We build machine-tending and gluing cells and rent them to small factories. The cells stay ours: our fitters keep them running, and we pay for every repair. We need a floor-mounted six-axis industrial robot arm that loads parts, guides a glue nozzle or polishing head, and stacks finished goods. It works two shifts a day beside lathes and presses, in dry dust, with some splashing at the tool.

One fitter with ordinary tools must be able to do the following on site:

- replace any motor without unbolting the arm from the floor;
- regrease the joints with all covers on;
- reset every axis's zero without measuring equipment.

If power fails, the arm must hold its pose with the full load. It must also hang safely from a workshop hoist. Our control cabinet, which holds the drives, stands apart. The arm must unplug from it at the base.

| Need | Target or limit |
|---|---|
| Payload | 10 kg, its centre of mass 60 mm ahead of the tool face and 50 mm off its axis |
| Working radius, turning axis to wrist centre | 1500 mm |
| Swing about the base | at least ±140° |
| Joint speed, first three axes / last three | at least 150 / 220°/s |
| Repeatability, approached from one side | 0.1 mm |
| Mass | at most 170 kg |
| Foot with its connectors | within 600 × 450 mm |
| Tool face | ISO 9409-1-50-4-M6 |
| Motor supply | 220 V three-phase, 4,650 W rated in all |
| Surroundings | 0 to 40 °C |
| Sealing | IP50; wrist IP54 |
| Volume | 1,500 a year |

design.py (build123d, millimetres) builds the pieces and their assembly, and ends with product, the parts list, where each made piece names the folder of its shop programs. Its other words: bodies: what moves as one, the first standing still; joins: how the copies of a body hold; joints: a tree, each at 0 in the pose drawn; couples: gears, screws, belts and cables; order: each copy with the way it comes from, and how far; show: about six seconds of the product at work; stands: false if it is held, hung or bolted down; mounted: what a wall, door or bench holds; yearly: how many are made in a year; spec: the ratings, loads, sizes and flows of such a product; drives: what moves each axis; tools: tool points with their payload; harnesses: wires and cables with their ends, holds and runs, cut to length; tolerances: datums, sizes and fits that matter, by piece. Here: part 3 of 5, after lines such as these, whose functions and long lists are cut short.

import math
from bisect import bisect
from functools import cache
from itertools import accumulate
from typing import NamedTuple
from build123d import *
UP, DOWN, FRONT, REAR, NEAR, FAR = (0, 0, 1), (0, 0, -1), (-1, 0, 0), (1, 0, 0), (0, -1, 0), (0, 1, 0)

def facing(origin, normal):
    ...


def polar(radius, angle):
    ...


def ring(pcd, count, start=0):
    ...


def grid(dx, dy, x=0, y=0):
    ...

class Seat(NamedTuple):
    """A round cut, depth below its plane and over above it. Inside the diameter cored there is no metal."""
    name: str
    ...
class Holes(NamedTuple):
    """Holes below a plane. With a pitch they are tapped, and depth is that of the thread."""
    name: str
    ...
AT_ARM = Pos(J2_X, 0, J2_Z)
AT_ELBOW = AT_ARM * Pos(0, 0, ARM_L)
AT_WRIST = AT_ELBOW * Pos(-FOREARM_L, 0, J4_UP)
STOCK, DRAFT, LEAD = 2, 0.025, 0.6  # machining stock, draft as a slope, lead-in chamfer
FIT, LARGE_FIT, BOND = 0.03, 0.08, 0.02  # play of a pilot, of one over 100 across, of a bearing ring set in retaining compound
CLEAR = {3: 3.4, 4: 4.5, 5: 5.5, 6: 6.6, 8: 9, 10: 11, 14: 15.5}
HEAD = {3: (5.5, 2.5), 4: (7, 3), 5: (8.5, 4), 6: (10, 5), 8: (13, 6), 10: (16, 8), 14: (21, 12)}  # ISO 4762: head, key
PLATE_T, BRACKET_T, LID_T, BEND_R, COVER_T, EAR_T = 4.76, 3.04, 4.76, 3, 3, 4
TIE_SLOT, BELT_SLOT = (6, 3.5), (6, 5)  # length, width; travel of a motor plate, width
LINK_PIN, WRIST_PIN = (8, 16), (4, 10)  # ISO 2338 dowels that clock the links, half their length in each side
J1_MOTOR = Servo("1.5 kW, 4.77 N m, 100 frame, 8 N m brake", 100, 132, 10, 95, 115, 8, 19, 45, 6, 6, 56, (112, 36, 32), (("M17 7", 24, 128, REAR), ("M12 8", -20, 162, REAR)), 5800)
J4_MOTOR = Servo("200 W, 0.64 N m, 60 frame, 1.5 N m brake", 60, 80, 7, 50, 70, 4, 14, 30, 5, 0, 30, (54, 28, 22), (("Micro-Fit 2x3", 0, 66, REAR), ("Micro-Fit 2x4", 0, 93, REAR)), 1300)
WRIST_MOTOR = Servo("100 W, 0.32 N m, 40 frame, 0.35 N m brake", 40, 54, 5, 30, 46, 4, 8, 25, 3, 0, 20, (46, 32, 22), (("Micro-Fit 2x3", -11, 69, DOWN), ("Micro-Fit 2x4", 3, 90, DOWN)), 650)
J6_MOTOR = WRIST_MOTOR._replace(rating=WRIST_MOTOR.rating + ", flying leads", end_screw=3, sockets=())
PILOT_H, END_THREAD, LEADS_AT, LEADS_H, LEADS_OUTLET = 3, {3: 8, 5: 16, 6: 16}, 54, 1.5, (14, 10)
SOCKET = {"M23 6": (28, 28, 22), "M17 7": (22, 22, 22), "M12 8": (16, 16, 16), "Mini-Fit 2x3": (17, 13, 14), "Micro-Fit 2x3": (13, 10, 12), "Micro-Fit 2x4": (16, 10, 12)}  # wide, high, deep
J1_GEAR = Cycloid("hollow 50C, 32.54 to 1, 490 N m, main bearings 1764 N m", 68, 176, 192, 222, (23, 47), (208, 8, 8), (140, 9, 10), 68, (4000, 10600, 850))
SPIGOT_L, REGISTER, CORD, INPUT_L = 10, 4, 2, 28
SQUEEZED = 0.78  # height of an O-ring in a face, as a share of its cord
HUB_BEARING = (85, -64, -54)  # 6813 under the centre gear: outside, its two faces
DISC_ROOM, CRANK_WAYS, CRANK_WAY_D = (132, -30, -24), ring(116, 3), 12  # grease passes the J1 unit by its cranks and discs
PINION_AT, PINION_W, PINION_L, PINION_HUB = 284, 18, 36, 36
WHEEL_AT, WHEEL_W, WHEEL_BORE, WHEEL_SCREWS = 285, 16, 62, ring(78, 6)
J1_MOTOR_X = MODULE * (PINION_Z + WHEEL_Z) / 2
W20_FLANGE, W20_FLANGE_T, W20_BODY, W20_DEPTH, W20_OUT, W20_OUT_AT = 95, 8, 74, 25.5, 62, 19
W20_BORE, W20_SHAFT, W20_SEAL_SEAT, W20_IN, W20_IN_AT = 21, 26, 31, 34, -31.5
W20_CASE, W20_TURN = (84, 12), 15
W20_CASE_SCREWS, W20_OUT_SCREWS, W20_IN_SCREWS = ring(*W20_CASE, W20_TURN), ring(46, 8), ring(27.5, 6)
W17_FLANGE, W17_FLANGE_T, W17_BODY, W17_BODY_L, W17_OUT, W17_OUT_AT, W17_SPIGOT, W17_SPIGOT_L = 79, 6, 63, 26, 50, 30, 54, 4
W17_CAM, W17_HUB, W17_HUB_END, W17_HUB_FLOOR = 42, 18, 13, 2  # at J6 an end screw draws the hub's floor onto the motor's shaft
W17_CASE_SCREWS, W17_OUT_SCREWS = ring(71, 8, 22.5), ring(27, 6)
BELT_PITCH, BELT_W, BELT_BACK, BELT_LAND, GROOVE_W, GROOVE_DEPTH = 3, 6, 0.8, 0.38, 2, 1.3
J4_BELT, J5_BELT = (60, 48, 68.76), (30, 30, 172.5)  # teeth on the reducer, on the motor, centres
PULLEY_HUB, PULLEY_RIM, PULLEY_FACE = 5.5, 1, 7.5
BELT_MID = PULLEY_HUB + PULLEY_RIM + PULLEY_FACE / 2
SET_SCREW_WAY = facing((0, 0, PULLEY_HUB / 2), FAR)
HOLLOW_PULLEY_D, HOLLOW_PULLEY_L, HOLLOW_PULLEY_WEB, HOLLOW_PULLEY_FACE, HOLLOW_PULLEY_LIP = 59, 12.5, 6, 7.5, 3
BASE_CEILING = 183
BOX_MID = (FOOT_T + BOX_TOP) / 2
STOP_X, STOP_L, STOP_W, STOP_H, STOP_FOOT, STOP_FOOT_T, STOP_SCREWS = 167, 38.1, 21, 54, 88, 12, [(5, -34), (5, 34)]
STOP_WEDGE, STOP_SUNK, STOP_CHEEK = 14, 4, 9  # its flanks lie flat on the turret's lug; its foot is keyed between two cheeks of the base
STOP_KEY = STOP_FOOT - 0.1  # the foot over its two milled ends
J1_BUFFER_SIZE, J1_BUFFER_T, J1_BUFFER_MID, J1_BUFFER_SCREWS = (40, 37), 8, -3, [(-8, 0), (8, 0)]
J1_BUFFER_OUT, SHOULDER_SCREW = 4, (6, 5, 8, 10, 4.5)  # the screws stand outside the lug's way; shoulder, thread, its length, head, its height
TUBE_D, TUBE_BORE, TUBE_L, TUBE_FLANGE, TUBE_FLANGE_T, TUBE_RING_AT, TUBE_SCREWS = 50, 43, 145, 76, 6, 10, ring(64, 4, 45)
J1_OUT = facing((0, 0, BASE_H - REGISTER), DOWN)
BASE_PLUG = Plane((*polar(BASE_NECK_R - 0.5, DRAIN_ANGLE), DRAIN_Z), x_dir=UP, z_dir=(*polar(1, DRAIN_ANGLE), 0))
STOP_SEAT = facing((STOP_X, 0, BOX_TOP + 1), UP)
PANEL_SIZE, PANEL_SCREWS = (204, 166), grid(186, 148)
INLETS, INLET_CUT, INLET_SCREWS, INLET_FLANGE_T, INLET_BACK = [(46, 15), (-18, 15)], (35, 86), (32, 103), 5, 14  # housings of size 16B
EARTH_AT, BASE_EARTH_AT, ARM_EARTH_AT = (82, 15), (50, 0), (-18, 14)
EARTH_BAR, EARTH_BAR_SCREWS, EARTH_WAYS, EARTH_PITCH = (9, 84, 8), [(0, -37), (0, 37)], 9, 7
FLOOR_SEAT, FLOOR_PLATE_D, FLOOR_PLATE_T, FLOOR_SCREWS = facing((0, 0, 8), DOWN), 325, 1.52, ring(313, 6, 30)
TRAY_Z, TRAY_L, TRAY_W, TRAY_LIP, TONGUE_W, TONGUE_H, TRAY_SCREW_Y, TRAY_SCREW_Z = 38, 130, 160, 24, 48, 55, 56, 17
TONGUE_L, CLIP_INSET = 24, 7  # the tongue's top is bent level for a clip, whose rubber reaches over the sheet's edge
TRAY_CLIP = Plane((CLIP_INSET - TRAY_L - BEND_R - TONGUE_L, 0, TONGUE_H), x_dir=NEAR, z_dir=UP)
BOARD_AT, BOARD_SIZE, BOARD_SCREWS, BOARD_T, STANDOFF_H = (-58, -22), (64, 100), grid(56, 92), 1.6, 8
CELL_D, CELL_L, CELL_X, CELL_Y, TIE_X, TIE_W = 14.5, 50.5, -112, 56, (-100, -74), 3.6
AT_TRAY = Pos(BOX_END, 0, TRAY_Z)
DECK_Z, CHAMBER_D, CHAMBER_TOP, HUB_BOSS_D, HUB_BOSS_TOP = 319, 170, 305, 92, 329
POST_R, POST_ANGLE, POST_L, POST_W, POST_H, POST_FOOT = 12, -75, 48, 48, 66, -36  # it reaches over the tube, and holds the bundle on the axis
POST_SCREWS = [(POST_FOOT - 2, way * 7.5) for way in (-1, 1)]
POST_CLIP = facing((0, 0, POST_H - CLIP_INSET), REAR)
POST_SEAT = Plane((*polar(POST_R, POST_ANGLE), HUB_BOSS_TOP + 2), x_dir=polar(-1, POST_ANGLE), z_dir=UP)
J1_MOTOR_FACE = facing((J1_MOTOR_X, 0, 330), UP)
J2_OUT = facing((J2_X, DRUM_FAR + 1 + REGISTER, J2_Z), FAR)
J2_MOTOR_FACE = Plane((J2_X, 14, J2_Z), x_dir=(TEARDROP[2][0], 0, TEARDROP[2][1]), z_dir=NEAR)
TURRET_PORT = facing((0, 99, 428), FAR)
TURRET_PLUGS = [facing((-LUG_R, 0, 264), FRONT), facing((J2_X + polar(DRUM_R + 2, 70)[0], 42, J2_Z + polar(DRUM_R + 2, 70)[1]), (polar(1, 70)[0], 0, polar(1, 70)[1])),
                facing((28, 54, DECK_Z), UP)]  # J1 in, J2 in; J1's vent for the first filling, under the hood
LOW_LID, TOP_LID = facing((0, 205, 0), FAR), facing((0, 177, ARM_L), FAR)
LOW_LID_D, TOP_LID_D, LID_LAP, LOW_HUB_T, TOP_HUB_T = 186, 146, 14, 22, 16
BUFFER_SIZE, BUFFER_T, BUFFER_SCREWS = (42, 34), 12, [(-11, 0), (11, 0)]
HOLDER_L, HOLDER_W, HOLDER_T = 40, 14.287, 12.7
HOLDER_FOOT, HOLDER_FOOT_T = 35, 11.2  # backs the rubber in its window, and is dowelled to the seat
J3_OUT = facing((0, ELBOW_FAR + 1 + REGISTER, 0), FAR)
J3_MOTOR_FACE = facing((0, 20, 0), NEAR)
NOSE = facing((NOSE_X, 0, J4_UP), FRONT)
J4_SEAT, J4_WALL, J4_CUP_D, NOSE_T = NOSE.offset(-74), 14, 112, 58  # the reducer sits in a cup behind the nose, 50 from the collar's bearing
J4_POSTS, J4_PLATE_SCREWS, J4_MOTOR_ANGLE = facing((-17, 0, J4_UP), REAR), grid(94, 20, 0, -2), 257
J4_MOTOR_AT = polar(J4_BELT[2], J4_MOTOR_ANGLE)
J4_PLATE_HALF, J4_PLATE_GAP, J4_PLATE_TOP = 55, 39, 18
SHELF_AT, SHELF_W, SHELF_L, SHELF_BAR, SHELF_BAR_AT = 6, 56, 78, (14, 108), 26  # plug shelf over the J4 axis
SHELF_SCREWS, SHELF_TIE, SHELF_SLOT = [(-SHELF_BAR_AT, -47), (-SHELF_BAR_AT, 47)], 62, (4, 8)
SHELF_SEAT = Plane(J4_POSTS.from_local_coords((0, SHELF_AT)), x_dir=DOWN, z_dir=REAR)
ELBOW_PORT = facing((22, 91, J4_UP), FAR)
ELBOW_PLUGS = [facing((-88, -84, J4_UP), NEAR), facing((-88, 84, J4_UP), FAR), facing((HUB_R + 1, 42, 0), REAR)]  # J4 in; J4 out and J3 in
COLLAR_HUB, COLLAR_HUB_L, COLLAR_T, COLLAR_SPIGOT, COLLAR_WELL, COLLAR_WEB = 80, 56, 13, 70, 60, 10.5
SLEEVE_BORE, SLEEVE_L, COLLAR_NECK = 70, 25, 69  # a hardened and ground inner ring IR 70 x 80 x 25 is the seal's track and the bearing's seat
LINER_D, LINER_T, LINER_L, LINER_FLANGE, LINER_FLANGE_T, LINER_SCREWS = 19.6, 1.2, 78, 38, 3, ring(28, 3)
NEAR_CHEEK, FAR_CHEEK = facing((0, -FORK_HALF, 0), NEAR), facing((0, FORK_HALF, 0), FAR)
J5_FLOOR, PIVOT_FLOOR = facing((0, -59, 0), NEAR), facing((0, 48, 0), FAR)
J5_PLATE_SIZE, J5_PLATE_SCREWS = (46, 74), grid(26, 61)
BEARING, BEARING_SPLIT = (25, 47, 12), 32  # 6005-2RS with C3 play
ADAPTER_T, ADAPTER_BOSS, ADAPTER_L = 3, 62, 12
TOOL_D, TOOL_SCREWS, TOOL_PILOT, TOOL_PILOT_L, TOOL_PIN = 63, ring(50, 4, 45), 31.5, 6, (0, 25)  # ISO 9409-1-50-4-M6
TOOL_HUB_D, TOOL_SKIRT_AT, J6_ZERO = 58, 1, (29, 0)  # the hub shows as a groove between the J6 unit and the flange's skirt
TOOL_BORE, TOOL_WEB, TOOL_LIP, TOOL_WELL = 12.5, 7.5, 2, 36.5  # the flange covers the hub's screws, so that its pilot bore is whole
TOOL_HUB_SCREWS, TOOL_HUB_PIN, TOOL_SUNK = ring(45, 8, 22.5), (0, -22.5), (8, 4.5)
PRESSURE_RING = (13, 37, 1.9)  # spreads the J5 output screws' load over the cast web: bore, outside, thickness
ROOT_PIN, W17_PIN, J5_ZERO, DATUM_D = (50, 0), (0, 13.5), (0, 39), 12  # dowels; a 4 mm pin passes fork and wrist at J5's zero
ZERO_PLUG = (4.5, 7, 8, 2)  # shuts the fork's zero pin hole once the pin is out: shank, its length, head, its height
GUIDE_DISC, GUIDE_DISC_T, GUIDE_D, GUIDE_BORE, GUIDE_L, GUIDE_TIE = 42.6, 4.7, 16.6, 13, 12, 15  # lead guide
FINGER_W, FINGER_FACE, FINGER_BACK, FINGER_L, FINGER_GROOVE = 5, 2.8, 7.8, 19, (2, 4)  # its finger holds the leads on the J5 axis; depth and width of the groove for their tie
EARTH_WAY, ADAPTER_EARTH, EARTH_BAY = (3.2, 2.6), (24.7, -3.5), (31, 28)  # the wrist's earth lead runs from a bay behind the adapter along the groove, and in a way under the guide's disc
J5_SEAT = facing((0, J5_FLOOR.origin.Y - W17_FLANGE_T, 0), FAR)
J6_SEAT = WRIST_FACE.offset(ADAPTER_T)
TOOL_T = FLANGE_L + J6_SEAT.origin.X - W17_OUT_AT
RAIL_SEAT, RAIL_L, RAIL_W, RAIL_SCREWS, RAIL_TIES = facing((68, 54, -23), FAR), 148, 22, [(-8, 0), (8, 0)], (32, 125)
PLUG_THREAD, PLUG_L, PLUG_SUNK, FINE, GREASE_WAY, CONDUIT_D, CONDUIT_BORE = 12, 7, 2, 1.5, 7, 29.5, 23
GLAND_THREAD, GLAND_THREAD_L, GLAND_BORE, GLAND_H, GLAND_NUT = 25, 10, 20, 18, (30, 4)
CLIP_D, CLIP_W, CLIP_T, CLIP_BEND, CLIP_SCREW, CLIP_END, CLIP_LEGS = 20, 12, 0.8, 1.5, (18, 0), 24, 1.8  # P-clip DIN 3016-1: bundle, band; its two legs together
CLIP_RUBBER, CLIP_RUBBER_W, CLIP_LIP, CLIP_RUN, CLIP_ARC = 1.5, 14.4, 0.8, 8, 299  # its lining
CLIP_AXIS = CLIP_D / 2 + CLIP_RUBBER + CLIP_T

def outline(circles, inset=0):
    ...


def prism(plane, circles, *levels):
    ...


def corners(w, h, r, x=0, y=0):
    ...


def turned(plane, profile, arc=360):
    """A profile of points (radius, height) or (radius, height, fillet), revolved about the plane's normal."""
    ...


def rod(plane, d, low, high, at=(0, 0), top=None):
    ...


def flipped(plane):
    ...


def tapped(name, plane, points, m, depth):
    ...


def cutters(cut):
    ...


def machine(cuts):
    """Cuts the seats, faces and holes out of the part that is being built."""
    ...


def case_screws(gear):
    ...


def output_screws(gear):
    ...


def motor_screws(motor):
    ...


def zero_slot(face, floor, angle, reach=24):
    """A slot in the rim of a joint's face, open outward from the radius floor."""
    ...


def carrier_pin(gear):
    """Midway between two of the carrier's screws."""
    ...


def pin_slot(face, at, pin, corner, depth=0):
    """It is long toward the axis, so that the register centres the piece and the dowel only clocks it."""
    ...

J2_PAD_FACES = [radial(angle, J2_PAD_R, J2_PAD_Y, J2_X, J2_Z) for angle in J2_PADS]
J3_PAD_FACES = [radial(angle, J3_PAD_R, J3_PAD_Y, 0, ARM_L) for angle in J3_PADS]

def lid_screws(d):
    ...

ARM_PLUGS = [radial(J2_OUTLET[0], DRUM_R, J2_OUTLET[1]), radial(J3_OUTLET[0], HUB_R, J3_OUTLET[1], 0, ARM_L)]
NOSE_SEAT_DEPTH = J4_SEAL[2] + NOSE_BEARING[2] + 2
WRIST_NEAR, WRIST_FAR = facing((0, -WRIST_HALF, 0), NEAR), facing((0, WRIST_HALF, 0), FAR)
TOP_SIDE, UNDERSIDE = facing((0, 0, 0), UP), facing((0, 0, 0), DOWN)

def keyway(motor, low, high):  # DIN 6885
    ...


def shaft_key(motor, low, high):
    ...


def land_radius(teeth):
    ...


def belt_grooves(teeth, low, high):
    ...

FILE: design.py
def make_lead_guide():
    """Turns with the wrist and lines the pivot's mouth. Its disc lies between motor and bearing, keyed on the motor's lead outlet; the J6 leads are tied to its finger before bearing and pivot go on."""
    with BuildPart() as guide:
        add(turned(Plane.XY, [(4.5, 0), (GUIDE_DISC / 2, 0), (GUIDE_DISC / 2, GUIDE_DISC_T), (GUIDE_DISC / 2 - 2, GUIDE_DISC_T), (GUIDE_DISC / 2 - 3, GUIDE_DISC_T - 1),
                              (GUIDE_D / 2, GUIDE_DISC_T - 1), (GUIDE_D / 2, GUIDE_L, 0.5), (GUIDE_BORE / 2, GUIDE_L, 1.2), (GUIDE_BORE / 2, 8), (4.5, 3)]))
        with BuildSketch():
            RectangleRounded(LEADS_OUTLET[1] + 0.4, LEADS_OUTLET[0] + 0.4, 3)
        extrude(amount=LEADS_H, mode=Mode.SUBTRACT)
        with BuildSketch(Plane.XZ):  # way of the earth lead
            Polygon((-GUIDE_DISC, 0), (0, 0), (0, 8), (-GUIDE_BORE / 2, 8), (-GUIDE_BORE / 2, EARTH_WAY[1] + 1.5), (-GUIDE_BORE / 2 - 1.5, EARTH_WAY[1]), (-GUIDE_DISC, EARTH_WAY[1]), align=None)
        extrude(amount=EARTH_WAY[0] / 2, both=True, mode=Mode.SUBTRACT)
        with BuildSketch(Plane.XZ):  # finger
            Polygon((-FINGER_BACK, GUIDE_L / 2), (-FINGER_FACE, GUIDE_L), (-FINGER_FACE, FINGER_L - 2), (-FINGER_FACE - 1, FINGER_L), (-FINGER_BACK, FINGER_L), align=None)
            with Locations((-FINGER_BACK, GUIDE_TIE)):
                Rectangle(*FINGER_GROOVE, align=(Align.MIN, Align.CENTER), mode=Mode.SUBTRACT)
        extrude(amount=FINGER_W / 2, both=True)
    return guide.part


def adapter_profile():
    flange, boss, register, pilot = W17_FLANGE / 2, (ADAPTER_BOSS - FIT) / 2, W17_SPIGOT / 2, J6_MOTOR.pilot / 2
    return [(pilot + LEAD, -ADAPTER_L), (boss - LEAD, -ADAPTER_L), (boss, LEAD - ADAPTER_L), (boss, -ADAPTER_T), (flange, -ADAPTER_T), (flange, 0), (register + LEAD, 0), (register, -LEAD),
            (register, -W17_SPIGOT_L - 1), (pilot, -W17_SPIGOT_L - 1), (pilot, LEAD - ADAPTER_L)]


ADAPTER_CUTS = [Holes("case screws", TOP_SIDE, W17_CASE_SCREWS, CLEAR[4], ADAPTER_T + 0.5), tapped("motor and earth screws", TOP_SIDE.offset(-W17_SPIGOT_L - 1), [*motor_screws(J6_MOTOR), ADAPTER_EARTH], 4, 8.5)]


def make_motor_adapter():
    with BuildPart() as adapter:
        add(turned(Plane.XY, adapter_profile()))
        machine(ADAPTER_CUTS)
    return adapter.part

def flange_hub_profile():
    r, register, bore = (TOOL_HUB_D - FIT) / 2, W17_OUT / 2, TOOL_BORE / 2
    return [(register + LEAD, -TOOL_LIP), (r - LEAD, -TOOL_LIP), (r, LEAD - TOOL_LIP), (r, TOOL_WEB - LEAD), (r - LEAD, TOOL_WEB), (bore, TOOL_WEB), (bore, 0), (register, 0), (register, LEAD - TOOL_LIP)]


TOOL_SEAT, TOOL_FACE = TOP_SIDE.offset(TOOL_WEB), TOP_SIDE.offset(TOOL_T)
TOOL_HUB_CUTS = [Holes("output screws", TOOL_SEAT, W17_OUT_SCREWS, CLEAR[5], TOOL_WEB + 0.5), tapped("flange screws", TOOL_SEAT, TOOL_HUB_SCREWS, 4, TOOL_WEB + 1.5),
                 Holes("dowel hole", TOOL_SEAT, [TOOL_HUB_PIN], WRIST_PIN[0], TOOL_WEB + 0.5, reamed=True), pin_slot(TOOL_SEAT, W17_PIN, WRIST_PIN, 1.7, TOOL_WEB + 0.5)]


def make_flange_hub():
    with BuildPart() as hub:
        add(turned(Plane.XY, flange_hub_profile()))
        machine(TOOL_HUB_CUTS)
    return hub.part


def tool_flange_profile():
    r, register, pilot, well = TOOL_D / 2, TOOL_HUB_D / 2, TOOL_PILOT / 2, TOOL_WELL / 2
    return [(register + LEAD, TOOL_SKIRT_AT), (r - LEAD, TOOL_SKIRT_AT), (r, TOOL_SKIRT_AT + LEAD), (r, TOOL_T - 1), (r - 1, TOOL_T), (pilot + LEAD, TOOL_T), (pilot, TOOL_T - LEAD),
            (pilot, TOOL_T - TOOL_PILOT_L), (well, TOOL_T - TOOL_PILOT_L), (well, TOOL_WEB), (register, TOOL_WEB), (register, TOOL_SKIRT_AT + LEAD)]


TOOL_CUTS = [Holes("hub screws", TOOL_FACE, TOOL_HUB_SCREWS, CLEAR[4], TOOL_T - TOOL_WEB + 0.5), *[Seat("counterbore", facing((*at, TOOL_T), UP), *TOOL_SUNK) for at in TOOL_HUB_SCREWS],
             tapped("tool screws", TOOL_FACE, TOOL_SCREWS, 6, TOOL_T - TOOL_WEB + 2), Holes("pin hole", TOOL_FACE, [TOOL_PIN], 6, 7, reamed=True),
             pin_slot(flipped(TOOL_SEAT), (TOOL_HUB_PIN[0], -TOOL_HUB_PIN[1]), WRIST_PIN, 1.7), zero_slot(UNDERSIDE.offset(-TOOL_SKIRT_AT), *J6_ZERO, 10)]


def make_tool_flange():
    with BuildPart() as flange:
        add(turned(Plane.XY, tool_flange_profile()))
        machine(TOOL_CUTS)
    return flange.part


# ---------------------------------------------------------------- milled, cut and bent pieces
STOP_FLANKS = [Plane((0, way * STOP_W / 2, STOP_H - J1_BUFFER_SIZE[0] / 2), x_dir=(0, 0, way), z_dir=(*polar(1, way * (90 + STOP_WEDGE)), 0)) for way in (-1, 1)]
STOP_SIDES = [Plane(flank.from_local_coords((0, J1_BUFFER_OUT)), flank.x_dir, flank.z_dir) for flank in STOP_FLANKS]
STOP_CUTS = [Holes("foot screws", TOP_SIDE.offset(STOP_FOOT_T), STOP_SCREWS, CLEAR[10], STOP_FOOT_T + 0.5), *[tapped("buffer screws", side, J1_BUFFER_SCREWS, SHOULDER_SCREW[1], 9.5) for side in STOP_SIDES]]


def make_stop_block():
    spread = STOP_L / 2 * math.tan(math.radians(STOP_WEDGE))
    with BuildPart() as block:
        with BuildSketch():
            Rectangle(STOP_L, STOP_KEY)
        extrude(amount=STOP_FOOT_T)
        with BuildSketch():
            Polygon(*[(x, y + math.copysign(spread, x * y)) for x, y in grid(STOP_L, STOP_W)], align=None)
        extrude(amount=STOP_H)
        machine(STOP_CUTS)
    return block.part


def make_j1_buffer():
    with BuildPart() as buffer:
        with BuildSketch():
            with Locations((0, J1_BUFFER_MID)):
                RectangleRounded(*J1_BUFFER_SIZE, 2)
            with Locations(J1_BUFFER_SCREWS):
                Circle(SHOULDER_SCREW[0] / 2, mode=Mode.SUBTRACT)
        extrude(amount=J1_BUFFER_T)
    return buffer.part


def make_buffer():
    with BuildPart() as buffer:
        with BuildSketch():
            RectangleRounded(*BUFFER_SIZE, 2)
            Rectangle(HOLDER_FOOT, HOLDER_W, mode=Mode.SUBTRACT)
        extrude(amount=BUFFER_T)
    return buffer.part


HOLDER_CUTS = [Holes("screw holes", UNDERSIDE, BUFFER_SCREWS, CLEAR[8], HOLDER_T + 0.2), Holes("dowel hole", UNDERSIDE, [(0, 0)], LINK_PIN[0], LINK_PIN[1] / 2 + 0.2, reamed=True)]


def make_buffer_holder():
    with BuildPart() as holder:
        with BuildSketch(Plane.XZ):
            Rectangle(HOLDER_FOOT, HOLDER_T, align=(Align.CENTER, Align.MIN))
            with Locations((0, HOLDER_FOOT_T)):
                Rectangle(HOLDER_L, HOLDER_T - HOLDER_FOOT_T, align=(Align.CENTER, Align.MIN))
        extrude(amount=HOLDER_W / 2, both=True)
        machine(HOLDER_CUTS)
    return holder.part


LID_CUTS = [Holes("conduit thread", TOP_SIDE.offset(LID_T), [(0, 0)], GLAND_THREAD, LID_T + 3, FINE)]  # on the joint's axis


def make_arm_lid(d):
    with BuildPart() as lid:
        with BuildSketch():
            Circle(d / 2)
            with Locations(lid_screws(d)):
                Circle(CLEAR[4] / 2 + 0.25, mode=Mode.SUBTRACT)
        extrude(amount=LID_T)
        machine(LID_CUTS)
    return lid.part


def make_lower_arm_lid():
    return make_arm_lid(LOW_LID_D)


def make_upper_arm_lid():
    return make_arm_lid(TOP_LID_D)


def make_floor_plate():
    with BuildPart() as plate:
        with BuildSketch():
            Circle(FLOOR_PLATE_D / 2)
            with Locations(FLOOR_SCREWS):
                Circle(CLEAR[4] / 2 + 0.25, mode=Mode.SUBTRACT)
        extrude(amount=FLOOR_PLATE_T)
    return plate.part


def make_pressure_ring():
    bore, d, thick = PRESSURE_RING
    with BuildPart() as plate:
        with BuildSketch():
            Circle(d / 2)
            Circle(bore / 2, mode=Mode.SUBTRACT)
            with Locations(W17_OUT_SCREWS):
                Circle(CLEAR[5] / 2, mode=Mode.SUBTRACT)
        extrude(amount=thick)
    return plate.part


INLET_POINTS = [at for x, y in INLETS for at in grid(*INLET_SCREWS, x, y)]
TRAY_POINTS = [(way * TRAY_SCREW_Y, TRAY_Z + TRAY_SCREW_Z - BOX_MID) for way in (-1, 1)]
PANEL_CUTS = [tapped("inlet, tray and earth screws", TOP_SIDE.offset(PLATE_T), [*INLET_POINTS, *TRAY_POINTS, *[(EARTH_AT[0] + x, EARTH_AT[1] + y) for x, y in EARTH_BAR_SCREWS]], 4, PLATE_T + 2)]


def make_connector_panel():
    with BuildPart() as panel:
        with BuildSketch():
            RectangleRounded(*PANEL_SIZE, 7)
            with Locations(PANEL_SCREWS):
                Circle(CLEAR[5] / 2 + 0.25, mode=Mode.SUBTRACT)
            with Locations(INLETS):
                RectangleRounded(*INLET_CUT, 2, mode=Mode.SUBTRACT)
        extrude(amount=PLATE_T)
        machine(PANEL_CUTS)
    return panel.part


def flange_up(root, outward, width, thick, height):
    """A flange bent up square from the edge of a sheet that lies on z = 0; root is the middle of that edge."""
    with BuildPart() as flange:
        with BuildSketch(Plane((*root, 0), x_dir=outward, z_dir=Vector(outward).cross(Vector(UP)))):
            with Locations((0, BEND_R + thick)):
                Circle(BEND_R + thick)
                Circle(BEND_R, mode=Mode.SUBTRACT)
                Rectangle(20, 20, align=(Align.MIN, Align.MAX), mode=Mode.INTERSECT)
            with Locations((BEND_R, BEND_R + thick)):
                Rectangle(thick, height - BEND_R - thick, align=Align.MIN)
        extrude(amount=width / 2, both=True)
    return flange.part


TRAY_EDGE = -BEND_R - BRACKET_T
BOARD_POINTS = [(BOARD_AT[0] + x, BOARD_AT[1] + y) for x, y in BOARD_SCREWS]
TRAY_CUTS = [tapped("board standoffs", TOP_SIDE.offset(BRACKET_T), BOARD_POINTS, 3, BRACKET_T + 1.5), tapped("clip screw", TRAY_CLIP, [CLIP_SCREW], 5, BRACKET_T + 2)]
POST_CUTS = [tapped("clip screw", POST_CLIP, [CLIP_SCREW], 5, BRACKET_T + 2)]


def tray_floor():
    with BuildSketch() as floor:
        with Locations((TRAY_EDGE, 0)):
            Rectangle(TRAY_L + TRAY_EDGE, TRAY_W, align=(Align.MAX, Align.CENTER))
        fillet(floor.vertices().group_by(Axis.X)[0], 12)
        with Locations([(x, CELL_Y + way * (CELL_D + TIE_SLOT[1] / 2)) for x in TIE_X for way in (-1, 1)]):
            Rectangle(*TIE_SLOT, mode=Mode.SUBTRACT)
    return floor.sketch


def make_battery_tray():
    with BuildPart() as tray:
        extrude(tray_floor(), BRACKET_T)
        add(flange_up((TRAY_EDGE, 0), REAR, TRAY_W, BRACKET_T, TRAY_LIP))
        add(flange_up((-TRAY_L, 0), FRONT, TONGUE_W, BRACKET_T, TONGUE_H + TRAY_EDGE))
        add(Plane((-TRAY_L - BEND_R, 0, TONGUE_H + TRAY_EDGE), x_dir=UP, z_dir=FRONT).location * flange_up((0, 0), REAR, TONGUE_W, BRACKET_T, TONGUE_L))
        add([rod(Plane.YZ, CLEAR[4], -5, 1, (way * TRAY_SCREW_Y, TRAY_SCREW_Z)) for way in (-1, 1)], mode=Mode.SUBTRACT)
        machine(TRAY_CUTS)
    return tray.part


def post_floor():
    with BuildSketch() as floor:
        with Locations((TRAY_EDGE, 0)):
            Rectangle(POST_L + TRAY_EDGE, POST_W, align=(Align.MAX, Align.CENTER))
        fillet(floor.vertices().group_by(Axis.X)[0], 4)
        with Locations(POST_SCREWS):
            Circle(CLEAR[4] / 2, mode=Mode.SUBTRACT)
    return floor.sketch


def make_cable_post():
    with BuildPart() as post:
        extrude(post_floor(), BRACKET_T)
        add(flange_up((TRAY_EDGE, 0), REAR, POST_W, BRACKET_T, POST_H))
        machine(POST_CUTS)
    return post.part


def shelf_floor():
    with BuildSketch() as floor:
        with Locations((TRAY_EDGE, 0)):
            Rectangle(SHELF_BAR_AT + TRAY_EDGE, SHELF_W, align=(Align.MAX, Align.CENTER))
        with Locations((-SHELF_BAR_AT, 0)):
            RectangleRounded(*SHELF_BAR, 4)
        with Locations(SHELF_SCREWS):
            Circle(CLEAR[4] / 2, mode=Mode.SUBTRACT)
    return floor.sketch


SHELF_SLOTS = [(way * 7, SHELF_TIE) for way in (-1, 1)]


def make_plug_shelf():
    with BuildPart() as shelf:
        extrude(shelf_floor(), BRACKET_T)
        add(flange_up((TRAY_EDGE, 0), REAR, SHELF_W, BRACKET_T, SHELF_L))
        with Locations([(0, *at) for at in SHELF_SLOTS]):
            Box(8, *SHELF_SLOT, mode=Mode.SUBTRACT)  # slots for a cable tie
    return shelf.part


J4_PLATE_CUTS = [tapped("motor screws", TOP_SIDE.offset(PLATE_T), [(J4_MOTOR_AT[0] + x, J4_MOTOR_AT[1] + y) for x, y in motor_screws(J4_MOTOR)], J4_MOTOR.screw, PLATE_T + 2)]


def j4_plate_floor():
    (x, y), half, out, gap = J4_MOTOR_AT, J4_MOTOR.frame / 2 + 1, J4_PLATE_HALF, J4_PLATE_GAP
    with BuildSketch() as floor:
        with BuildLine():
            Polyline((x - half, y - half), (x + half, y - half), (x + half, y + 6), (out, -30), (out, J4_PLATE_TOP), (gap, J4_PLATE_TOP), (gap, -14), (gap - 18, -33), (18 - gap, -33), (-gap, -14), (-gap, J4_PLATE_TOP), (-out, J4_PLATE_TOP), (-out, -30), (x - half, y + 22), close=True)
        make_face()
        fillet(floor.vertices(), 5)
        with Locations(J4_MOTOR_AT):
            Circle(J4_MOTOR.pilot / 2 + 0.15, mode=Mode.SUBTRACT)
        with Locations(J4_PLATE_SCREWS):
            SlotCenterToCenter(*BELT_SLOT, rotation=90, mode=Mode.SUBTRACT)
    return floor.sketch


def make_j4_motor_plate():
    with BuildPart() as plate:
        extrude(j4_plate_floor(), PLATE_T, dir=UP)
        machine(J4_PLATE_CUTS)
    return plate.part


J5_PLATE_CUTS = [tapped("motor screws", TOP_SIDE.offset(PLATE_T), motor_screws(WRIST_MOTOR), WRIST_MOTOR.screw, PLATE_T + 2)]


def make_j5_motor_plate():
    with BuildPart() as plate:
        with BuildSketch():
            RectangleRounded(*J5_PLATE_SIZE, 7)
            Circle(WRIST_MOTOR.pilot / 2 + 0.15, mode=Mode.SUBTRACT)
            with Locations(J5_PLATE_SCREWS):
                SlotCenterToCenter(*BELT_SLOT, mode=Mode.SUBTRACT)
        extrude(amount=PLATE_T)
        machine(J5_PLATE_CUTS)
    return plate.part


def make_cable_rail():
    with BuildPart() as rail:
        with BuildSketch():
            with Locations((RAIL_L / 2 - 16, 0)):
                RectangleRounded(RAIL_L, RAIL_W, 5)
            with Locations(RAIL_SCREWS):
                Circle(CLEAR[4] / 2, mode=Mode.SUBTRACT)
            with Locations([(x, way * 6) for x in RAIL_TIES for way in (-1, 1)]):
                Rectangle(*TIE_SLOT, mode=Mode.SUBTRACT)  # slots for cable ties
        extrude(amount=BRACKET_T)
    return rail.part


def make_encoder_board():
    with BuildPart() as board:
        with BuildSketch():
            Rectangle(*BOARD_SIZE)
            with Locations(BOARD_SCREWS):
                Circle(1.6, mode=Mode.SUBTRACT)
        extrude(amount=BOARD_T)
    return board.part


# ---------------------------------------------------------------- bought: servo motors, with the shaft along +z from the face on z = 0
def socket_mouth(motor, k):
    plug, across, behind, way = motor.sockets[k]
    _, high, deep = SOCKET[plug]
    return Plane((motor.frame / 2 + (deep * 0.6 if way == REAR else high / 2), across, -behind), x_dir=FAR, z_dir=way)


def socket(motor, k):
    plug, _, _, way = motor.sockets[k]
    wide, high, deep = SOCKET[plug]
    foot = 0.14 * motor.frame if k else 1
    with BuildPart() as block:
        with BuildSketch(socket_mouth(motor, k)):
            with Locations((0, 0 if way == REAR else way[2] * foot / 2)):
                RectangleRounded(wide, high + (0 if way == REAR else foot), wide * 0.45 if plug[1].isdigit() else 1)
        extrude(amount=-(deep * 0.6 + foot if way == REAR else deep))
    return block.part


def motor_section(motor, low, high):
    """The square case with its corners cleared for the mounting screws."""
    with BuildPart() as case:
        with BuildSketch(Plane.XY.offset(low)):
            Rectangle(motor.frame, motor.frame)
            with PolarLocations(motor.pcd / 2 + 10, 4, 45):
                SlotCenterToCenter(20, HEAD[motor.screw][0] + 2, mode=Mode.SUBTRACT)
            Circle(motor.pcd / 2 + 1, mode=Mode.INTERSECT)
        extrude(amount=high - low)
    return case.part


def make_stator(motor):
    back = -motor.lengths[0]
    with BuildPart() as stator:
        with BuildSketch():
            Rectangle(motor.frame, motor.frame)
            Circle(motor.corners / 2, mode=Mode.INTERSECT)
            with Locations(motor_screws(motor)):
                Circle(CLEAR[motor.screw] / 2, mode=Mode.SUBTRACT)
        extrude(amount=-motor.flange)
        add(motor_section(motor, back, -motor.flange))
        add(rod(Plane.XY, motor.pilot - FIT, 0, PILOT_H))
        add([rod(Plane.XY, motor.shaft + FIT, back, PILOT_H), rod(Plane.XY, motor.rotor + 1, back + 5, -motor.flange - 2)], mode=Mode.SUBTRACT)
    return stator.part


def make_brake(motor):
    front, back = -motor.lengths[0], -sum(motor.lengths[:2])
    with BuildPart() as brake:
        add(motor_section(motor, back, front))
        if motor.sockets:
            add(socket(motor, 0))
        else:
            add(prism(facing((motor.frame / 2, 0, -LEADS_AT), REAR), corners(*LEADS_OUTLET, 3), (-1, 0), (LEADS_H, 0)))  # outlet of the leads
        add([rod(Plane.XY, motor.shaft + 1, back, front), rod(Plane.XY, 0.7 * motor.frame + 1, front - 9, front)], mode=Mode.SUBTRACT)
    return brake.part


def make_encoder(motor):
    front, back, r = -sum(motor.lengths[:2]), -sum(motor.lengths), 0.42 * motor.frame
    with BuildPart() as encoder:
        add(turned(Plane.XY, [(0, back), (r, back, 4), (r, front), (0, front)]))
        if motor.sockets:
            add(socket(motor, 1))
        add(rod(Plane.XY, 0.62 * motor.frame, back + 6, front), mode=Mode.SUBTRACT)
    return encoder.part


def make_rotor(motor):
    stator, brake = -motor.lengths[0], -sum(motor.lengths[:2])
    with BuildPart() as rotor:
        add(rod(Plane.XY, motor.shaft - 0.01, brake - 10, motor.shaft_l))
        chamfer(rotor.edges().sort_by(Axis.Z)[-1], 0.5)
        add(rod(Plane.XY, motor.rotor, stator + 5.1, -motor.flange - 2.1))  # magnets
        add(rod(Plane.XY, 0.7 * motor.frame, stator - 8.7, stator - 5))  # brake disc
        add(rod(Plane.XY, 0.55 * motor.frame, brake - 8, brake - 6.5))  # code disc
        add(shaft_key(motor, 0.3 * motor.shaft_l, motor.shaft_l - 1))
        if motor is J1_MOTOR:
            add(rod(Plane.XY, motor.shaft + 6, PILOT_H + 1, J1_MOTOR_FACE.origin.Z - PINION_AT - PINION_L))  # shoulder
        if motor.end_screw:
            add(rod(Plane.XY, motor.end_screw, motor.shaft_l - END_THREAD[motor.end_screw], motor.shaft_l), mode=Mode.SUBTRACT)
    return rotor.part


# ---------------------------------------------------------------- bought: cycloidal reducers, behind their output face on z = 0
def make_cycloid_case(gear):
    (front, back), body, flange, out, end = gear.flange_at, (gear.body - LARGE_FIT) / 2, gear.flange / 2, gear.output / 2, 1 - gear.length
    groove, root = -back - SPIGOT_L / 2, gear.body / 2 - 0.8 * CORD
    with BuildPart() as case:
        add(turned(Plane.XY, [(out, -REGISTER - 2), (body, -REGISTER - 2), (body, -front), (flange, -front), (flange, -back), (body, -back), (body, groove + 1.4), (root, groove + 1.4), (root, groove - 1.4), (body, groove - 1.4),
                              (body, -back - SPIGOT_L), (body - 4, -back - SPIGOT_L - 2), (body - 4, end), (out, end), (out, -back), (out - 4, -back), (out - 4, -front), (out, -front)]))
        add([rod(Plane.XY, CLEAR[gear.case_screws[2]], -back, -front, at) for at in case_screws(gear)], mode=Mode.SUBTRACT)
    return case.part


def make_cycloid_carrier(gear):
    (front, back), out, m = gear.flange_at, (gear.output - LARGE_FIT) / 2, gear.output_screws[2]
    with BuildPart() as carrier:
        add(turned(Plane.XY, [(gear.bore / 2, 0), (out - LEAD, 0), (out, -LEAD), (out, FIT - front), (out - 4, FIT - front), (out - 4, -back - FIT), (out, -back - FIT), (out, -gear.length), (gear.bore / 2, -gear.length)]))
        add([rod(Plane.XY, m, -m - 10, 0, at) for at in output_screws(gear)], mode=Mode.SUBTRACT)
        add(rod(Plane.XY, LINK_PIN[0], -LINK_PIN[1] / 2, 0, carrier_pin(gear)), mode=Mode.SUBTRACT)
        if gear is J1_GEAR:
            add(rod(Plane.XY, HUB_BEARING[0] + 2 * FIT, HUB_BEARING[1] - FIT, HUB_BEARING[2] + FIT), mode=Mode.SUBTRACT)
            add([rod(Plane.XY, *DISC_ROOM), *[rod(Plane.XY, CRANK_WAY_D, -gear.length, DISC_ROOM[2], at) for at in CRANK_WAYS]], mode=Mode.SUBTRACT)
    return carrier.part


def make_j1_input():
    top, r, bore, spigot = J1_OUT.origin.Z - WHEEL_AT, J1_GEAR.bore / 2 - FIT, TUBE_D / 2 + 2, (WHEEL_BORE - FIT) / 2
    with BuildPart() as hub:
        add(turned(Plane.XY, [(bore, -30), (r, -30), (r, -J1_GEAR.length - 0.1), (45, -J1_GEAR.length - 0.1), (45, top), (spigot, top), (spigot, top - 8), (bore, top - 8)]))
        add(Pos(0, 0, HUB_BEARING[1]) * make_sleeve(2 * bore, HUB_BEARING[0], HUB_BEARING[2] - HUB_BEARING[1]))
        add([rod(Plane.XY, 5, top, top + 12, at) for at in WHEEL_SCREWS], mode=Mode.SUBTRACT)
    return hub.part


def make_input_gear(gear, motor):
    """On the motor's shaft, in the motor's frame."""
    hub, end, neck = gear.bore / 2 - 1, motor.shaft_l, motor.shaft / 2
    with BuildPart() as pinion:
        add(turned(Plane.XY, [(motor.shaft / 2, 10), (hub, 10), (hub, end + 4), (neck, end + 7), (neck, end + INPUT_L), (CLEAR[motor.end_screw] / 2, end + INPUT_L), (CLEAR[motor.end_screw] / 2, end), (motor.shaft / 2, end)]))
        add(keyway(motor, 10, end), mode=Mode.SUBTRACT)
    return pinion.part


# ---------------------------------------------------------------- bought: strain wave units, with the flange's back on z = 0 and the output on top
def make_w20_housing():
    with BuildPart() as housing:
        add(rod(Plane.XY, W20_BODY, -W20_DEPTH, W20_OUT_AT - 1))
        chamfer(housing.edges().filter_by(GeomType.CIRCLE), 0.8)
        add(rod(Plane.XY, W20_FLANGE, 0, W20_FLANGE_T))
        add([rod(Plane.XY, 3.5, 0, W20_FLANGE_T, at) for at in ring(*W20_CASE)], mode=Mode.SUBTRACT)
        add(Pos(0, 0, -0.8 * W20_DEPTH) * make_sleeve(W20_BODY - 0.8, W20_BODY + 2, 0.5), mode=Mode.SUBTRACT)  # joint of the input cover
        add([rod(Plane.XY, 0.07 * W20_BODY, -W20_DEPTH, 2 - W20_DEPTH, at) for at in ring(0.86 * W20_BODY, 6, 30)], mode=Mode.SUBTRACT)  # its sunk screws
        add([rod(Plane.XY, W20_OUT + 0.9, 2, W20_OUT_AT), rod(Plane.XY, W20_SHAFT + 0.9, -W20_DEPTH, 2)], mode=Mode.SUBTRACT)
    return housing.part


def make_w20_output():
    with BuildPart() as output:
        add(rod(Plane.XY, W20_OUT, 2.3, W20_OUT_AT))
        chamfer(output.edges().filter_by(GeomType.CIRCLE), 0.5)
        add([rod(Plane.XY, W20_SHAFT + 0.9, 0, W20_OUT_AT), *[rod(Plane.XY, 4, W20_OUT_AT - 6, W20_OUT_AT, at) for at in W20_OUT_SCREWS]], mode=Mode.SUBTRACT)
        add(rod(Plane.XY, W20_SEAL_SEAT, W20_OUT_AT - 1, W20_OUT_AT), mode=Mode.SUBTRACT)  # seat of the shaft's seal
    return output.part


def make_w20_input():
    with BuildPart() as shaft:
        add(turned(Plane.XY, [(W20_BORE / 2, W20_IN_AT), (W20_IN / 2, W20_IN_AT), (W20_IN / 2, -W20_DEPTH - 0.4), (W20_SHAFT / 2, -W20_DEPTH - 0.4), (W20_SHAFT / 2, W20_OUT_AT + 1), (W20_BORE / 2, W20_OUT_AT + 1)]))
        add([rod(Plane.XY, 3, W20_IN_AT, W20_IN_AT + 4.5, at) for at in W20_IN_SCREWS], mode=Mode.SUBTRACT)
        chamfer(shaft.faces().sort_by(Axis.Z)[-1].edges(), 0.5)
    return shaft.part


def make_w17_housing(shafted):
    """Without a shaft of its own it is open at the back, and goes on over the wave generator."""
    body, spigot, out = (W17_BODY - FIT) / 2, (W17_SPIGOT - FIT) / 2, W17_OUT / 2 + FIT
    with BuildPart() as housing:
        add(turned(Plane.XY, [(W17_HUB / 2 + FIT, -W17_SPIGOT_L), (spigot, -W17_SPIGOT_L), (spigot, 0), (W17_FLANGE / 2, 0), (W17_FLANGE / 2, W17_FLANGE_T), (body, W17_FLANGE_T), (body, W17_BODY_L - 1), (body - 1, W17_BODY_L),
                              (out, W17_BODY_L), (out, 12), (W17_CAM / 2 + 1, 12), (W17_CAM / 2 + 1, 0), (W17_HUB / 2 + FIT, 0)]))
        if not shafted:
            add(rod(Plane.XY, W17_CAM + 2, -W17_SPIGOT_L, 0), mode=Mode.SUBTRACT)
        add([rod(Plane.XY, CLEAR[4], 0, W17_FLANGE_T, at) for at in W17_CASE_SCREWS], mode=Mode.SUBTRACT)
        add(cutters(zero_slot(TOP_SIDE.offset(W17_BODY_L), *J6_ZERO, 10)), mode=Mode.SUBTRACT)
    return housing.part


def make_w17_output():
    out, cup = (W17_OUT - FIT) / 2, W17_CAM / 2 + 0.1
    with BuildPart() as output:
        add(turned(Plane.XY, [(0, 19), (cup, 19), (cup, 1), (cup + 0.7, 1), (cup + 0.7, 12 + FIT), (out, 12 + FIT), (out, W17_OUT_AT - 0.4), (out - 0.4, W17_OUT_AT), (0, W17_OUT_AT)]))
        add([rod(Plane.XY, 5, W17_OUT_AT - 10, W17_OUT_AT, at) for at in W17_OUT_SCREWS], mode=Mode.SUBTRACT)
        add(rod(Plane.XY, WRIST_PIN[0], W17_OUT_AT - WRIST_PIN[1] / 2, W17_OUT_AT, W17_PIN), mode=Mode.SUBTRACT)
    return output.part


def make_wave_generator(shafted):
    with BuildPart() as cam:
        add([rod(Plane.XY, W17_CAM, 0.1, 8), rod(Plane.XY, W17_HUB, -W17_SPIGOT_L, W17_HUB_END)])
        if shafted:
            end = -W17_SPIGOT_L - 16
            add(rod(Plane.XY, WRIST_MOTOR.shaft - 0.01, end, 0))
            add(shaft_key(WRIST_MOTOR, end + 1, -W17_SPIGOT_L - 1))
        else:
            add([rod(Plane.XY, J6_MOTOR.shaft, -W17_SPIGOT_L, W17_HUB_END), keyway(J6_MOTOR, -W17_SPIGOT_L, W17_HUB_END)], mode=Mode.SUBTRACT)
            add(Pos(0, 0, W17_HUB_END) * make_sleeve(CLEAR[J6_MOTOR.end_screw], W17_HUB, W17_HUB_FLOOR))
    return cam.part


# ---------------------------------------------------------------- bought: belts and small parts
def belt_point(belt, s, h=0):
    """The point s along the loop, clockwise from the top of the reducer's pulley, and h outside the pitch line."""
    (r1, r2), centres = [n * BELT_PITCH / (2 * math.pi) for n in belt[:2]], belt[2]
    a = math.asin((r1 - r2) / centres)
    run, wrap = centres * math.cos(a), r2 * (math.pi - 2 * a)
    if s < run:
        return (r1 + h) * math.sin(a) + s * math.cos(a), (r1 + h) * math.cos(a) - s * math.sin(a)
    if s < run + wrap:
        t = math.pi / 2 - a - (s - run) / r2
        return centres + (r2 + h) * math.cos(t), (r2 + h) * math.sin(t)
    if (s := s - run - wrap) < run:
        return centres + (r2 + h) * math.sin(a) - s * math.cos(a), -(r2 + h) * math.cos(a) - s * math.sin(a)
    t = a - math.pi / 2 - (s - run) / r1
    return (r1 + h) * math.cos(t), (r1 + h) * math.sin(t)


def belt_teeth(belt):
    return round(2 * belt[2] / BELT_PITCH + (belt[0] + belt[1]) / 2)


def pulley_turn(belt, k):
    """The angle from the line of centres at which a tooth of the belt lies in the reducer's (0) or the motor's (1) pulley."""
    teeth = [belt_point(belt, (n + 0.5) * BELT_PITCH) for n in range(belt_teeth(belt))]
    x, y = max(teeth) if k else min(teeth)
    return math.degrees(math.atan2(y, x - k * belt[2]))


def make_belt(belt):
    tooth = [(-0.95, 0), (-0.5, 1.1), (0.5, 1.1), (0.95, 0)]
    inside = [belt_point(belt, (k + 0.5) * BELT_PITCH + u, -BELT_LAND - depth) for k in range(belt_teeth(belt)) for u, depth in tooth]
    back = outline([(k * belt[2], 0, land_radius(belt[k]) + BELT_LAND + BELT_BACK) for k in (0, 1)])
    with BuildPart() as loop:
        extrude(Pos(0, 0, -BELT_W / 2) * Face(back, [Wire.make_polygon(inside)]), BELT_W, dir=UP)
    return loop.part


def pulley_hub(bore):
    return bore / 2 + 6


def make_pulley(teeth, motor):
    """The key carries the torque; a set screw, square to it, holds the pulley on its shaft."""
    land, hub, low = land_radius(teeth), pulley_hub(motor.shaft), PULLEY_HUB + PULLEY_RIM
    high = low + PULLEY_FACE
    with BuildPart() as pulley:
        add(rod(Plane.XY, 2 * land, low, high))
        add(belt_grooves(teeth, low, high), mode=Mode.SUBTRACT)
        add([rod(Plane.XY, 2 * hub, 0, PULLEY_HUB), rod(Plane.XY, 2 * land + 4, PULLEY_HUB, low), rod(Plane.XY, 2 * land + 4, high, high + PULLEY_RIM)])
        add([rod(Plane.XY, motor.shaft, 0, high + PULLEY_RIM), keyway(motor, 0, high + PULLEY_RIM), rod(SET_SCREW_WAY, 3, 0, hub + 1)], mode=Mode.SUBTRACT)
    return pulley.part


def hex_socket(across, top, depth):
    return Solid.extrude(Face(Wire.make_polygon([(*at, top) for at in ring(across / math.cos(math.pi / 6), 6)])), (0, 0, -depth))


@cache
def make_screw(m, length):  # ISO 4762
    r, key = HEAD[m][0] / 2, HEAD[m][1]
    with BuildPart() as screw:
        add(turned(Plane.XY, [(0, -length), (0.4 * m, -length), (m / 2, 0.1 * m - length), (m / 2, 0), (r, 0), (r, 0.9 * m), (r - 0.1 * m, m), (0, m)]))
        add(hex_socket(key, m, 0.55 * m), mode=Mode.SUBTRACT)
    return screw.part


def make_grub(d, length, key):
    with BuildPart() as grub:
        add(turned(Plane.XY, [(0, -length), (0.4 * d, -length), (d / 2, 0.1 * d - length), (d / 2, 0), (0, 0)]))
        add(hex_socket(key, 0, length / 2), mode=Mode.SUBTRACT)
    return grub.part


def make_zero_plug():
    d, length, head, high = ZERO_PLUG
    with BuildPart() as plug:
        add(turned(Plane.XY, [(0, -length), (d / 2 - LEAD, -length), (d / 2, 2 * LEAD - length), (d / 2, 0), (head / 2, 0), (head / 2, high, high / 2), (0, high)]))
    return plug.part


def make_dowel(d, length):  # ISO 2338
    with BuildPart() as dowel:
        add(rod(Plane.XY, d, 0, length))
        chamfer(dowel.edges().filter_by(GeomType.CIRCLE), 0.4)
    return dowel.part


def make_sleeve(bore, d, length):
    with BuildPart() as sleeve:
        with BuildSketch():
            Circle(d / 2)
            Circle(bore / 2, mode=Mode.SUBTRACT)
        extrude(amount=length)
    return sleeve.part


def make_collar_sleeve():
    """Its first end tapers, to lead it into the seal's lip."""
    bore, r = SLEEVE_BORE / 2, (COLLAR_HUB - BOND) / 2
    with BuildPart() as sleeve:
        add(turned(Plane.XY, [(bore + 1, 0), (r - 1, 0), (r, 3), (r, SLEEVE_L - LEAD), (r - LEAD, SLEEVE_L), (bore + 1, SLEEVE_L), (bore, SLEEVE_L - 1), (bore, 1)]))
    return sleeve.part


def make_clip_band():
    """Its lower leg lies on z = 0, and the bundle runs along y."""
    loop, bend, upper = CLIP_AXIS - CLIP_T / 2, CLIP_BEND + CLIP_T / 2, CLIP_LEGS - CLIP_T / 2
    fall = math.degrees(math.asin((CLIP_AXIS - upper - bend) / (loop + bend)))
    knee = polar(loop + bend, fall)[0]
    with BuildPart() as band:
        with BuildLine(Plane.XZ) as path:
            Line((CLIP_END, CLIP_T / 2), (0, CLIP_T / 2))
            CenterArc((0, CLIP_AXIS), loop, -90, -270 - fall)
            CenterArc((knee, upper + bend), bend, 180 - fall, 90 + fall)
            Line((knee, upper), (CLIP_END, upper))
        with BuildSketch(facing((CLIP_END, 0, CLIP_T / 2), FRONT)):
            Rectangle(CLIP_W, CLIP_T)
        sweep(path=path.line)
        add(rod(Plane.XY, CLEAR[5], 0, CLIP_LEGS, CLIP_SCREW), mode=Mode.SUBTRACT)
        fillet(band.edges().filter_by(Axis.Z).group_by(Axis.X)[-1], 0.4 * CLIP_W)
    return band.part


def make_clip_lining():
    with BuildPart() as lining:
        with BuildSketch(Plane.YZ) as channel:  # it grips the band's edges
            with Locations((0, (CLIP_T + CLIP_RUBBER - CLIP_LIP) / 2)):
                Rectangle(CLIP_RUBBER_W, CLIP_T + CLIP_RUBBER + CLIP_LIP)
            with Locations((0, CLIP_T / 2)):
                Rectangle(CLIP_W + 0.1, CLIP_T + 0.1, mode=Mode.SUBTRACT)
            Rectangle(CLIP_W - 4, CLIP_LIP, align=(Align.CENTER, Align.MAX), mode=Mode.SUBTRACT)
        extrude(amount=CLIP_RUN)
        revolve(channel.sketch, axis=Axis((0, 0, CLIP_AXIS), FAR), revolution_arc=CLIP_ARC)
        split(bisect_by=Plane.XY)  # the screw presses its lips flat
    return lining.part

def make_lip_seal(shaft, d, width):
    """With its air side on z = 0."""
    r, room = shaft / 2, (d - shaft) / 2
    shell = [(0.93, 0), (1, 0.1), (1, 0.9), (0.93, 1), (0.76, 1), (0.72, 0.95), (0.72, 0.28)]
    lip = [(0.3, 0.28), (0.25, 0.42), (0.3, 0.56), (0.3, 0.76), (0.36, 0.8), (0.36, 0.88), (0.3, 0.95), (0.23, 0.95), (0, 0.72), (0.205, 0.28), (0.22, 0)]
    with BuildPart() as seal:
        with BuildSketch(Plane.XZ):
            with BuildLine():
                Polyline(*[(r + a * room, b * width) for a, b in shell], *[(r + a * width, b * width) for a, b in lip], close=True)
            make_face()
            with Locations((r + 0.34 * width, 0.66 * width)):
                Circle(0.07 * width)  # garter spring
        revolve(axis=Axis.Z)
    return seal.part


def make_o_ring(bore):
    with BuildPart() as cord:
        Torus(bore / 2 - 0.4 * CORD, CORD / 2)
    return cord.part


def make_face_ring(bore, cord):
    """Lies under the face on z = 0."""
    with BuildPart() as o_ring:
        with Locations((0, 0, -SQUEEZED * cord / 2)):
            Torus((bore + cord) / 2, cord / 2)
    return o_ring.part


def make_gland():
    with BuildPart() as gland:
        add(hex_socket(36, 7, 7))
        add(turned(Plane.XY, [(0, -GLAND_THREAD_L), (GLAND_THREAD / 2, -GLAND_THREAD_L), (GLAND_THREAD / 2, 7), (17.5, 7), (17.5, GLAND_H, 2), (0, GLAND_H)]))
        add(turned(Plane.XY, [(0, -GLAND_THREAD_L), (GLAND_BORE / 2 + 0.6, -GLAND_THREAD_L), (GLAND_BORE / 2, 0), (GLAND_BORE / 2, 8), (CONDUIT_D / 2, 8), (CONDUIT_D / 2, GLAND_H), (0, GLAND_H)]), mode=Mode.SUBTRACT)
    return gland.part


def make_gland_nut():
    with BuildPart() as nut:
        add(hex_socket(GLAND_NUT[0], GLAND_NUT[1], GLAND_NUT[1]))
        add(rod(Plane.XY, GLAND_THREAD, 0, GLAND_NUT[1]), mode=Mode.SUBTRACT)
    return nut.part


def make_shoulder_screw():
    shoulder, m, length, head, high = SHOULDER_SCREW
    with BuildPart() as screw:
        add([rod(Plane.XY, head, 0, high), rod(Plane.XY, shoulder, -J1_BUFFER_T, 0), rod(Plane.XY, m, -J1_BUFFER_T - length, 0)])
        add(hex_socket(3, high, 2.5), mode=Mode.SUBTRACT)
    return screw.part


def ball_track(bearing):
    """The circle of a thin section bearing's balls, and their diameter."""
    bore, d, _ = bearing
    return (bore + d) / 2, (d - bore) / 4


def make_bearing_ring(bearing, outer):
    (pitch, ball), width = ball_track(bearing), bearing[2]
    bore, d = (pitch + 0.6 * ball, bearing[1]) if outer else (bearing[0], pitch - 0.6 * ball)
    with BuildPart() as race:
        with BuildSketch(Plane.XZ) as section:
            with Locations(((bore + d) / 4, width / 2)):
                Rectangle((d - bore) / 2, width)
            chamfer(section.vertices(), 0.04 * width)
            with Locations((pitch / 2, width / 2)):
                Circle(0.52 * ball, mode=Mode.SUBTRACT)
        revolve(axis=Axis.Z)
    return race.part


def make_bearing_balls(bearing):
    (pitch, ball), width = ball_track(bearing), bearing[2]
    with BuildPart() as balls:
        with BuildSketch(Plane.XZ):  # cage
            with Locations((pitch / 2, width / 2 + 0.2 * ball)):
                Rectangle(0.35 * ball, 0.8 * ball)
        revolve(axis=Axis.Z)
        with Locations((0, 0, width / 2)):
            with PolarLocations(pitch / 2, int(0.6 * math.pi * pitch / ball)):
                Sphere(ball / 2)
    return balls.part


def make_earth_bar():
    with BuildPart() as bar:
        with BuildSketch():
            Rectangle(*EARTH_BAR[:2])
            with Locations(EARTH_BAR_SCREWS):
                Circle(CLEAR[4] / 2, mode=Mode.SUBTRACT)
        extrude(amount=EARTH_BAR[2])
        with Locations((0, 0, EARTH_BAR[2])):
            with GridLocations(0, EARTH_PITCH, 1, EARTH_WAYS):
                Hole(2.25, EARTH_BAR[2] - 1)
    return bar.part


def make_inlet():
    """Bulkhead housing of size 16B with its insert and two latches."""
    with BuildPart() as inlet:
        with BuildSketch():
            RectangleRounded(43, 113, 4)
            with Locations(grid(*INLET_SCREWS)):
                Circle(CLEAR[4] / 2, mode=Mode.SUBTRACT)
        extrude(amount=INLET_FLANGE_T)
        add(prism(Plane.XY, corners(43, 93, 4), (0, 0), (27, 0)))
        add(prism(Plane.XY, corners(34, 78, 2), (-INLET_BACK, 0), (0, 0)))
        add(prism(Plane.XY, corners(35, 85, 2), (18, 0), (27, 0)), mode=Mode.SUBTRACT)
        with Locations([(*at, 19) for at in grid(46, 56)]):
            Box(3, 30, 14)
        with Locations((0, 0, 21)):
            with GridLocations(7, 7, 4, 10):
                Cylinder(1.25, 8)
    return inlet.part


def make_cell():
    with BuildPart() as cell:
        add(turned(Plane.XY, [(0, 0), (CELL_D / 2, 0, 1), (CELL_D / 2, CELL_L, 1), (0, CELL_L)]))
    return cell.part


def make_cell_tie():
    band = [(CELL_D - 0.1, 0.1, 0.1), (CELL_D / 2, BRACKET_T + CELL_D / 2, CELL_D / 2), (-CELL_D / 2, BRACKET_T + CELL_D / 2, CELL_D / 2), (0.1 - CELL_D, 0.1, 0.1)]
    with BuildPart() as tie:
        extrude(Plane.YZ * Face(outline(band, -1.1), [outline(band)]), TIE_W / 2, both=True)
        with Locations((0, 0, BRACKET_T + CELL_D + 2.5)):
            Box(6, 6, 4.5)
    return tie.part


def make_standoff(m, height):
    with BuildPart() as standoff:
        add([hex_socket(HEAD[m][0], height, height), rod(Plane.XY, m, -m - 2, 0)])
        add(rod(Plane.XY, m, height - 2 * m, height), mode=Mode.SUBTRACT)
    return standoff.part


# ---------------------------------------------------------------- where things sit in the product
def at_points(place, points, lift=0):
    place = place.location if isinstance(place, Plane) else place
    return [place * Pos(x, y, lift) for x, y in points]


OVER = Rot(180, 0, 0)
AT_J1_GEAR, AT_J2_GEAR, AT_J3_GEAR = J1_OUT.location, J2_OUT.location, AT_ELBOW * J3_OUT.location
AT_J4_GEAR, AT_J5_GEAR, AT_J6_GEAR = AT_ELBOW * J4_SEAT.location, AT_WRIST * J5_SEAT.location, AT_WRIST * J6_SEAT.location
AT_J4_PLATE, AT_J5_PLATE = AT_ELBOW * J4_POSTS.location, AT_WRIST * J5_FLOOR.location * Pos(J5_BELT[2], 0)
AT_J1_MOTOR = J1_MOTOR_FACE.location * Rot(0, 180, 0)
AT_J2_MOTOR = J2_MOTOR_FACE.location * OVER
AT_J3_MOTOR = AT_ELBOW * J3_MOTOR_FACE.location * OVER
AT_J4_MOTOR = AT_J4_PLATE * Pos(*J4_MOTOR_AT, PLATE_T) * Rot(0, 0, 90) * OVER
AT_J5_MOTOR = AT_J5_PLATE * Rot(0, 0, 180)
AT_J6_MOTOR = AT_J6_GEAR * Pos(0, 0, -ADAPTER_L)
AT_J4_BELT = AT_J4_GEAR * Pos(0, 0, W20_IN_AT - HOLLOW_PULLEY_L + HOLLOW_PULLEY_FACE / 2) * OVER * Rot(0, 0, J4_MOTOR_ANGLE)
AT_J5_BELT = AT_J5_GEAR * OVER * Pos(0, 0, W17_SPIGOT_L + 1 + BELT_MID)
AT_HOLLOW_PULLEY = AT_J4_BELT * Rot(0, 0, pulley_turn(J4_BELT, 0)) * Pos(0, 0, HOLLOW_PULLEY_FACE / 2 - HOLLOW_PULLEY_L)
AT_J4_PULLEY = AT_J4_BELT * Pos(J4_BELT[2], 0, BELT_MID) * Rot(0, 0, pulley_turn(J4_BELT, 1)) * OVER
AT_J5_PULLEYS = [AT_J5_BELT * Pos(k * J5_BELT[2], 0, -BELT_MID) * Rot(0, 0, pulley_turn(J5_BELT, k)) for k in (0, 1)]
AT_J4_INPUT = Location(AT_J4_GEAR.position, (AT_HOLLOW_PULLEY * OVER).orientation)
AT_J5_INPUT = Location(AT_J5_GEAR.position, (AT_J5_PULLEYS[0] * OVER).orientation)
AT_J4_ROTOR = Location(AT_J4_MOTOR.position, AT_J4_PULLEY.orientation)
AT_J5_ROTOR = Location(AT_J5_MOTOR.position, AT_J5_PULLEYS[1].orientation)
AT_TUBE, AT_WHEEL, AT_PINION = Pos(0, 0, BASE_CEILING), Pos(0, 0, WHEEL_AT), Pos(J1_MOTOR_X, 0, PINION_AT)
AT_J1_ROTOR = J1_MOTOR_FACE.location * OVER
AT_POST = POST_SEAT.location
AT_COLLAR, AT_TOOL = AT_J4_GEAR * Pos(0, 0, W20_OUT_AT), AT_J6_GEAR * Pos(0, 0, W17_OUT_AT)
AT_LINER, AT_PIVOT = AT_COLLAR * Pos(0, 0, COLLAR_WEB + LINER_FLANGE_T) * OVER, AT_WRIST * PIVOT_FLOOR.location * OVER
AT_RAIL = AT_WRIST * RAIL_SEAT.location
AT_BEARING = AT_WRIST * WRIST_FAR.offset(-BEARING[2]).location
AT_WHEEL_BEARING, AT_NOSE_BEARING = Pos(0, 0, CHAMBER_TOP), AT_ELBOW * NOSE.offset(-NOSE_SEAT_DEPTH).location
AT_GUIDE, AT_SHELF = AT_BEARING * Pos(0, 0, -GUIDE_DISC_T - 0.2), AT_ELBOW * SHELF_SEAT.location
AT_BOARD = AT_TRAY * Pos(*BOARD_AT, BRACKET_T + STANDOFF_H)
AT_LIDS = [AT_ARM * lid.location for lid in (LOW_LID, TOP_LID)]
AT_OVALS = [AT_WRIST * cheek.location for cheek in (NEAR_CHEEK, FAR_CHEEK)]
AT_GLANDS = [TURRET_PORT.location, *[lid * Pos(0, 0, LID_T) for lid in AT_LIDS], AT_ELBOW * ELBOW_PORT.location]
AT_PLUGS = [place * Pos(0, 0, -PLUG_SUNK) for place in (*[p.location for p in TURRET_PLUGS], *[AT_ARM * p.location for p in ARM_PLUGS], *[AT_ELBOW * p.location for p in ELBOW_PLUGS], BASE_PLUG.location)]
AT_J1_BUFFERS = [STOP_SEAT.location * side.location for side in STOP_SIDES]
AT_BUFFERS = [*[pad.location for pad in J2_PAD_FACES], *[AT_ARM * pad.location for pad in J3_PAD_FACES]]
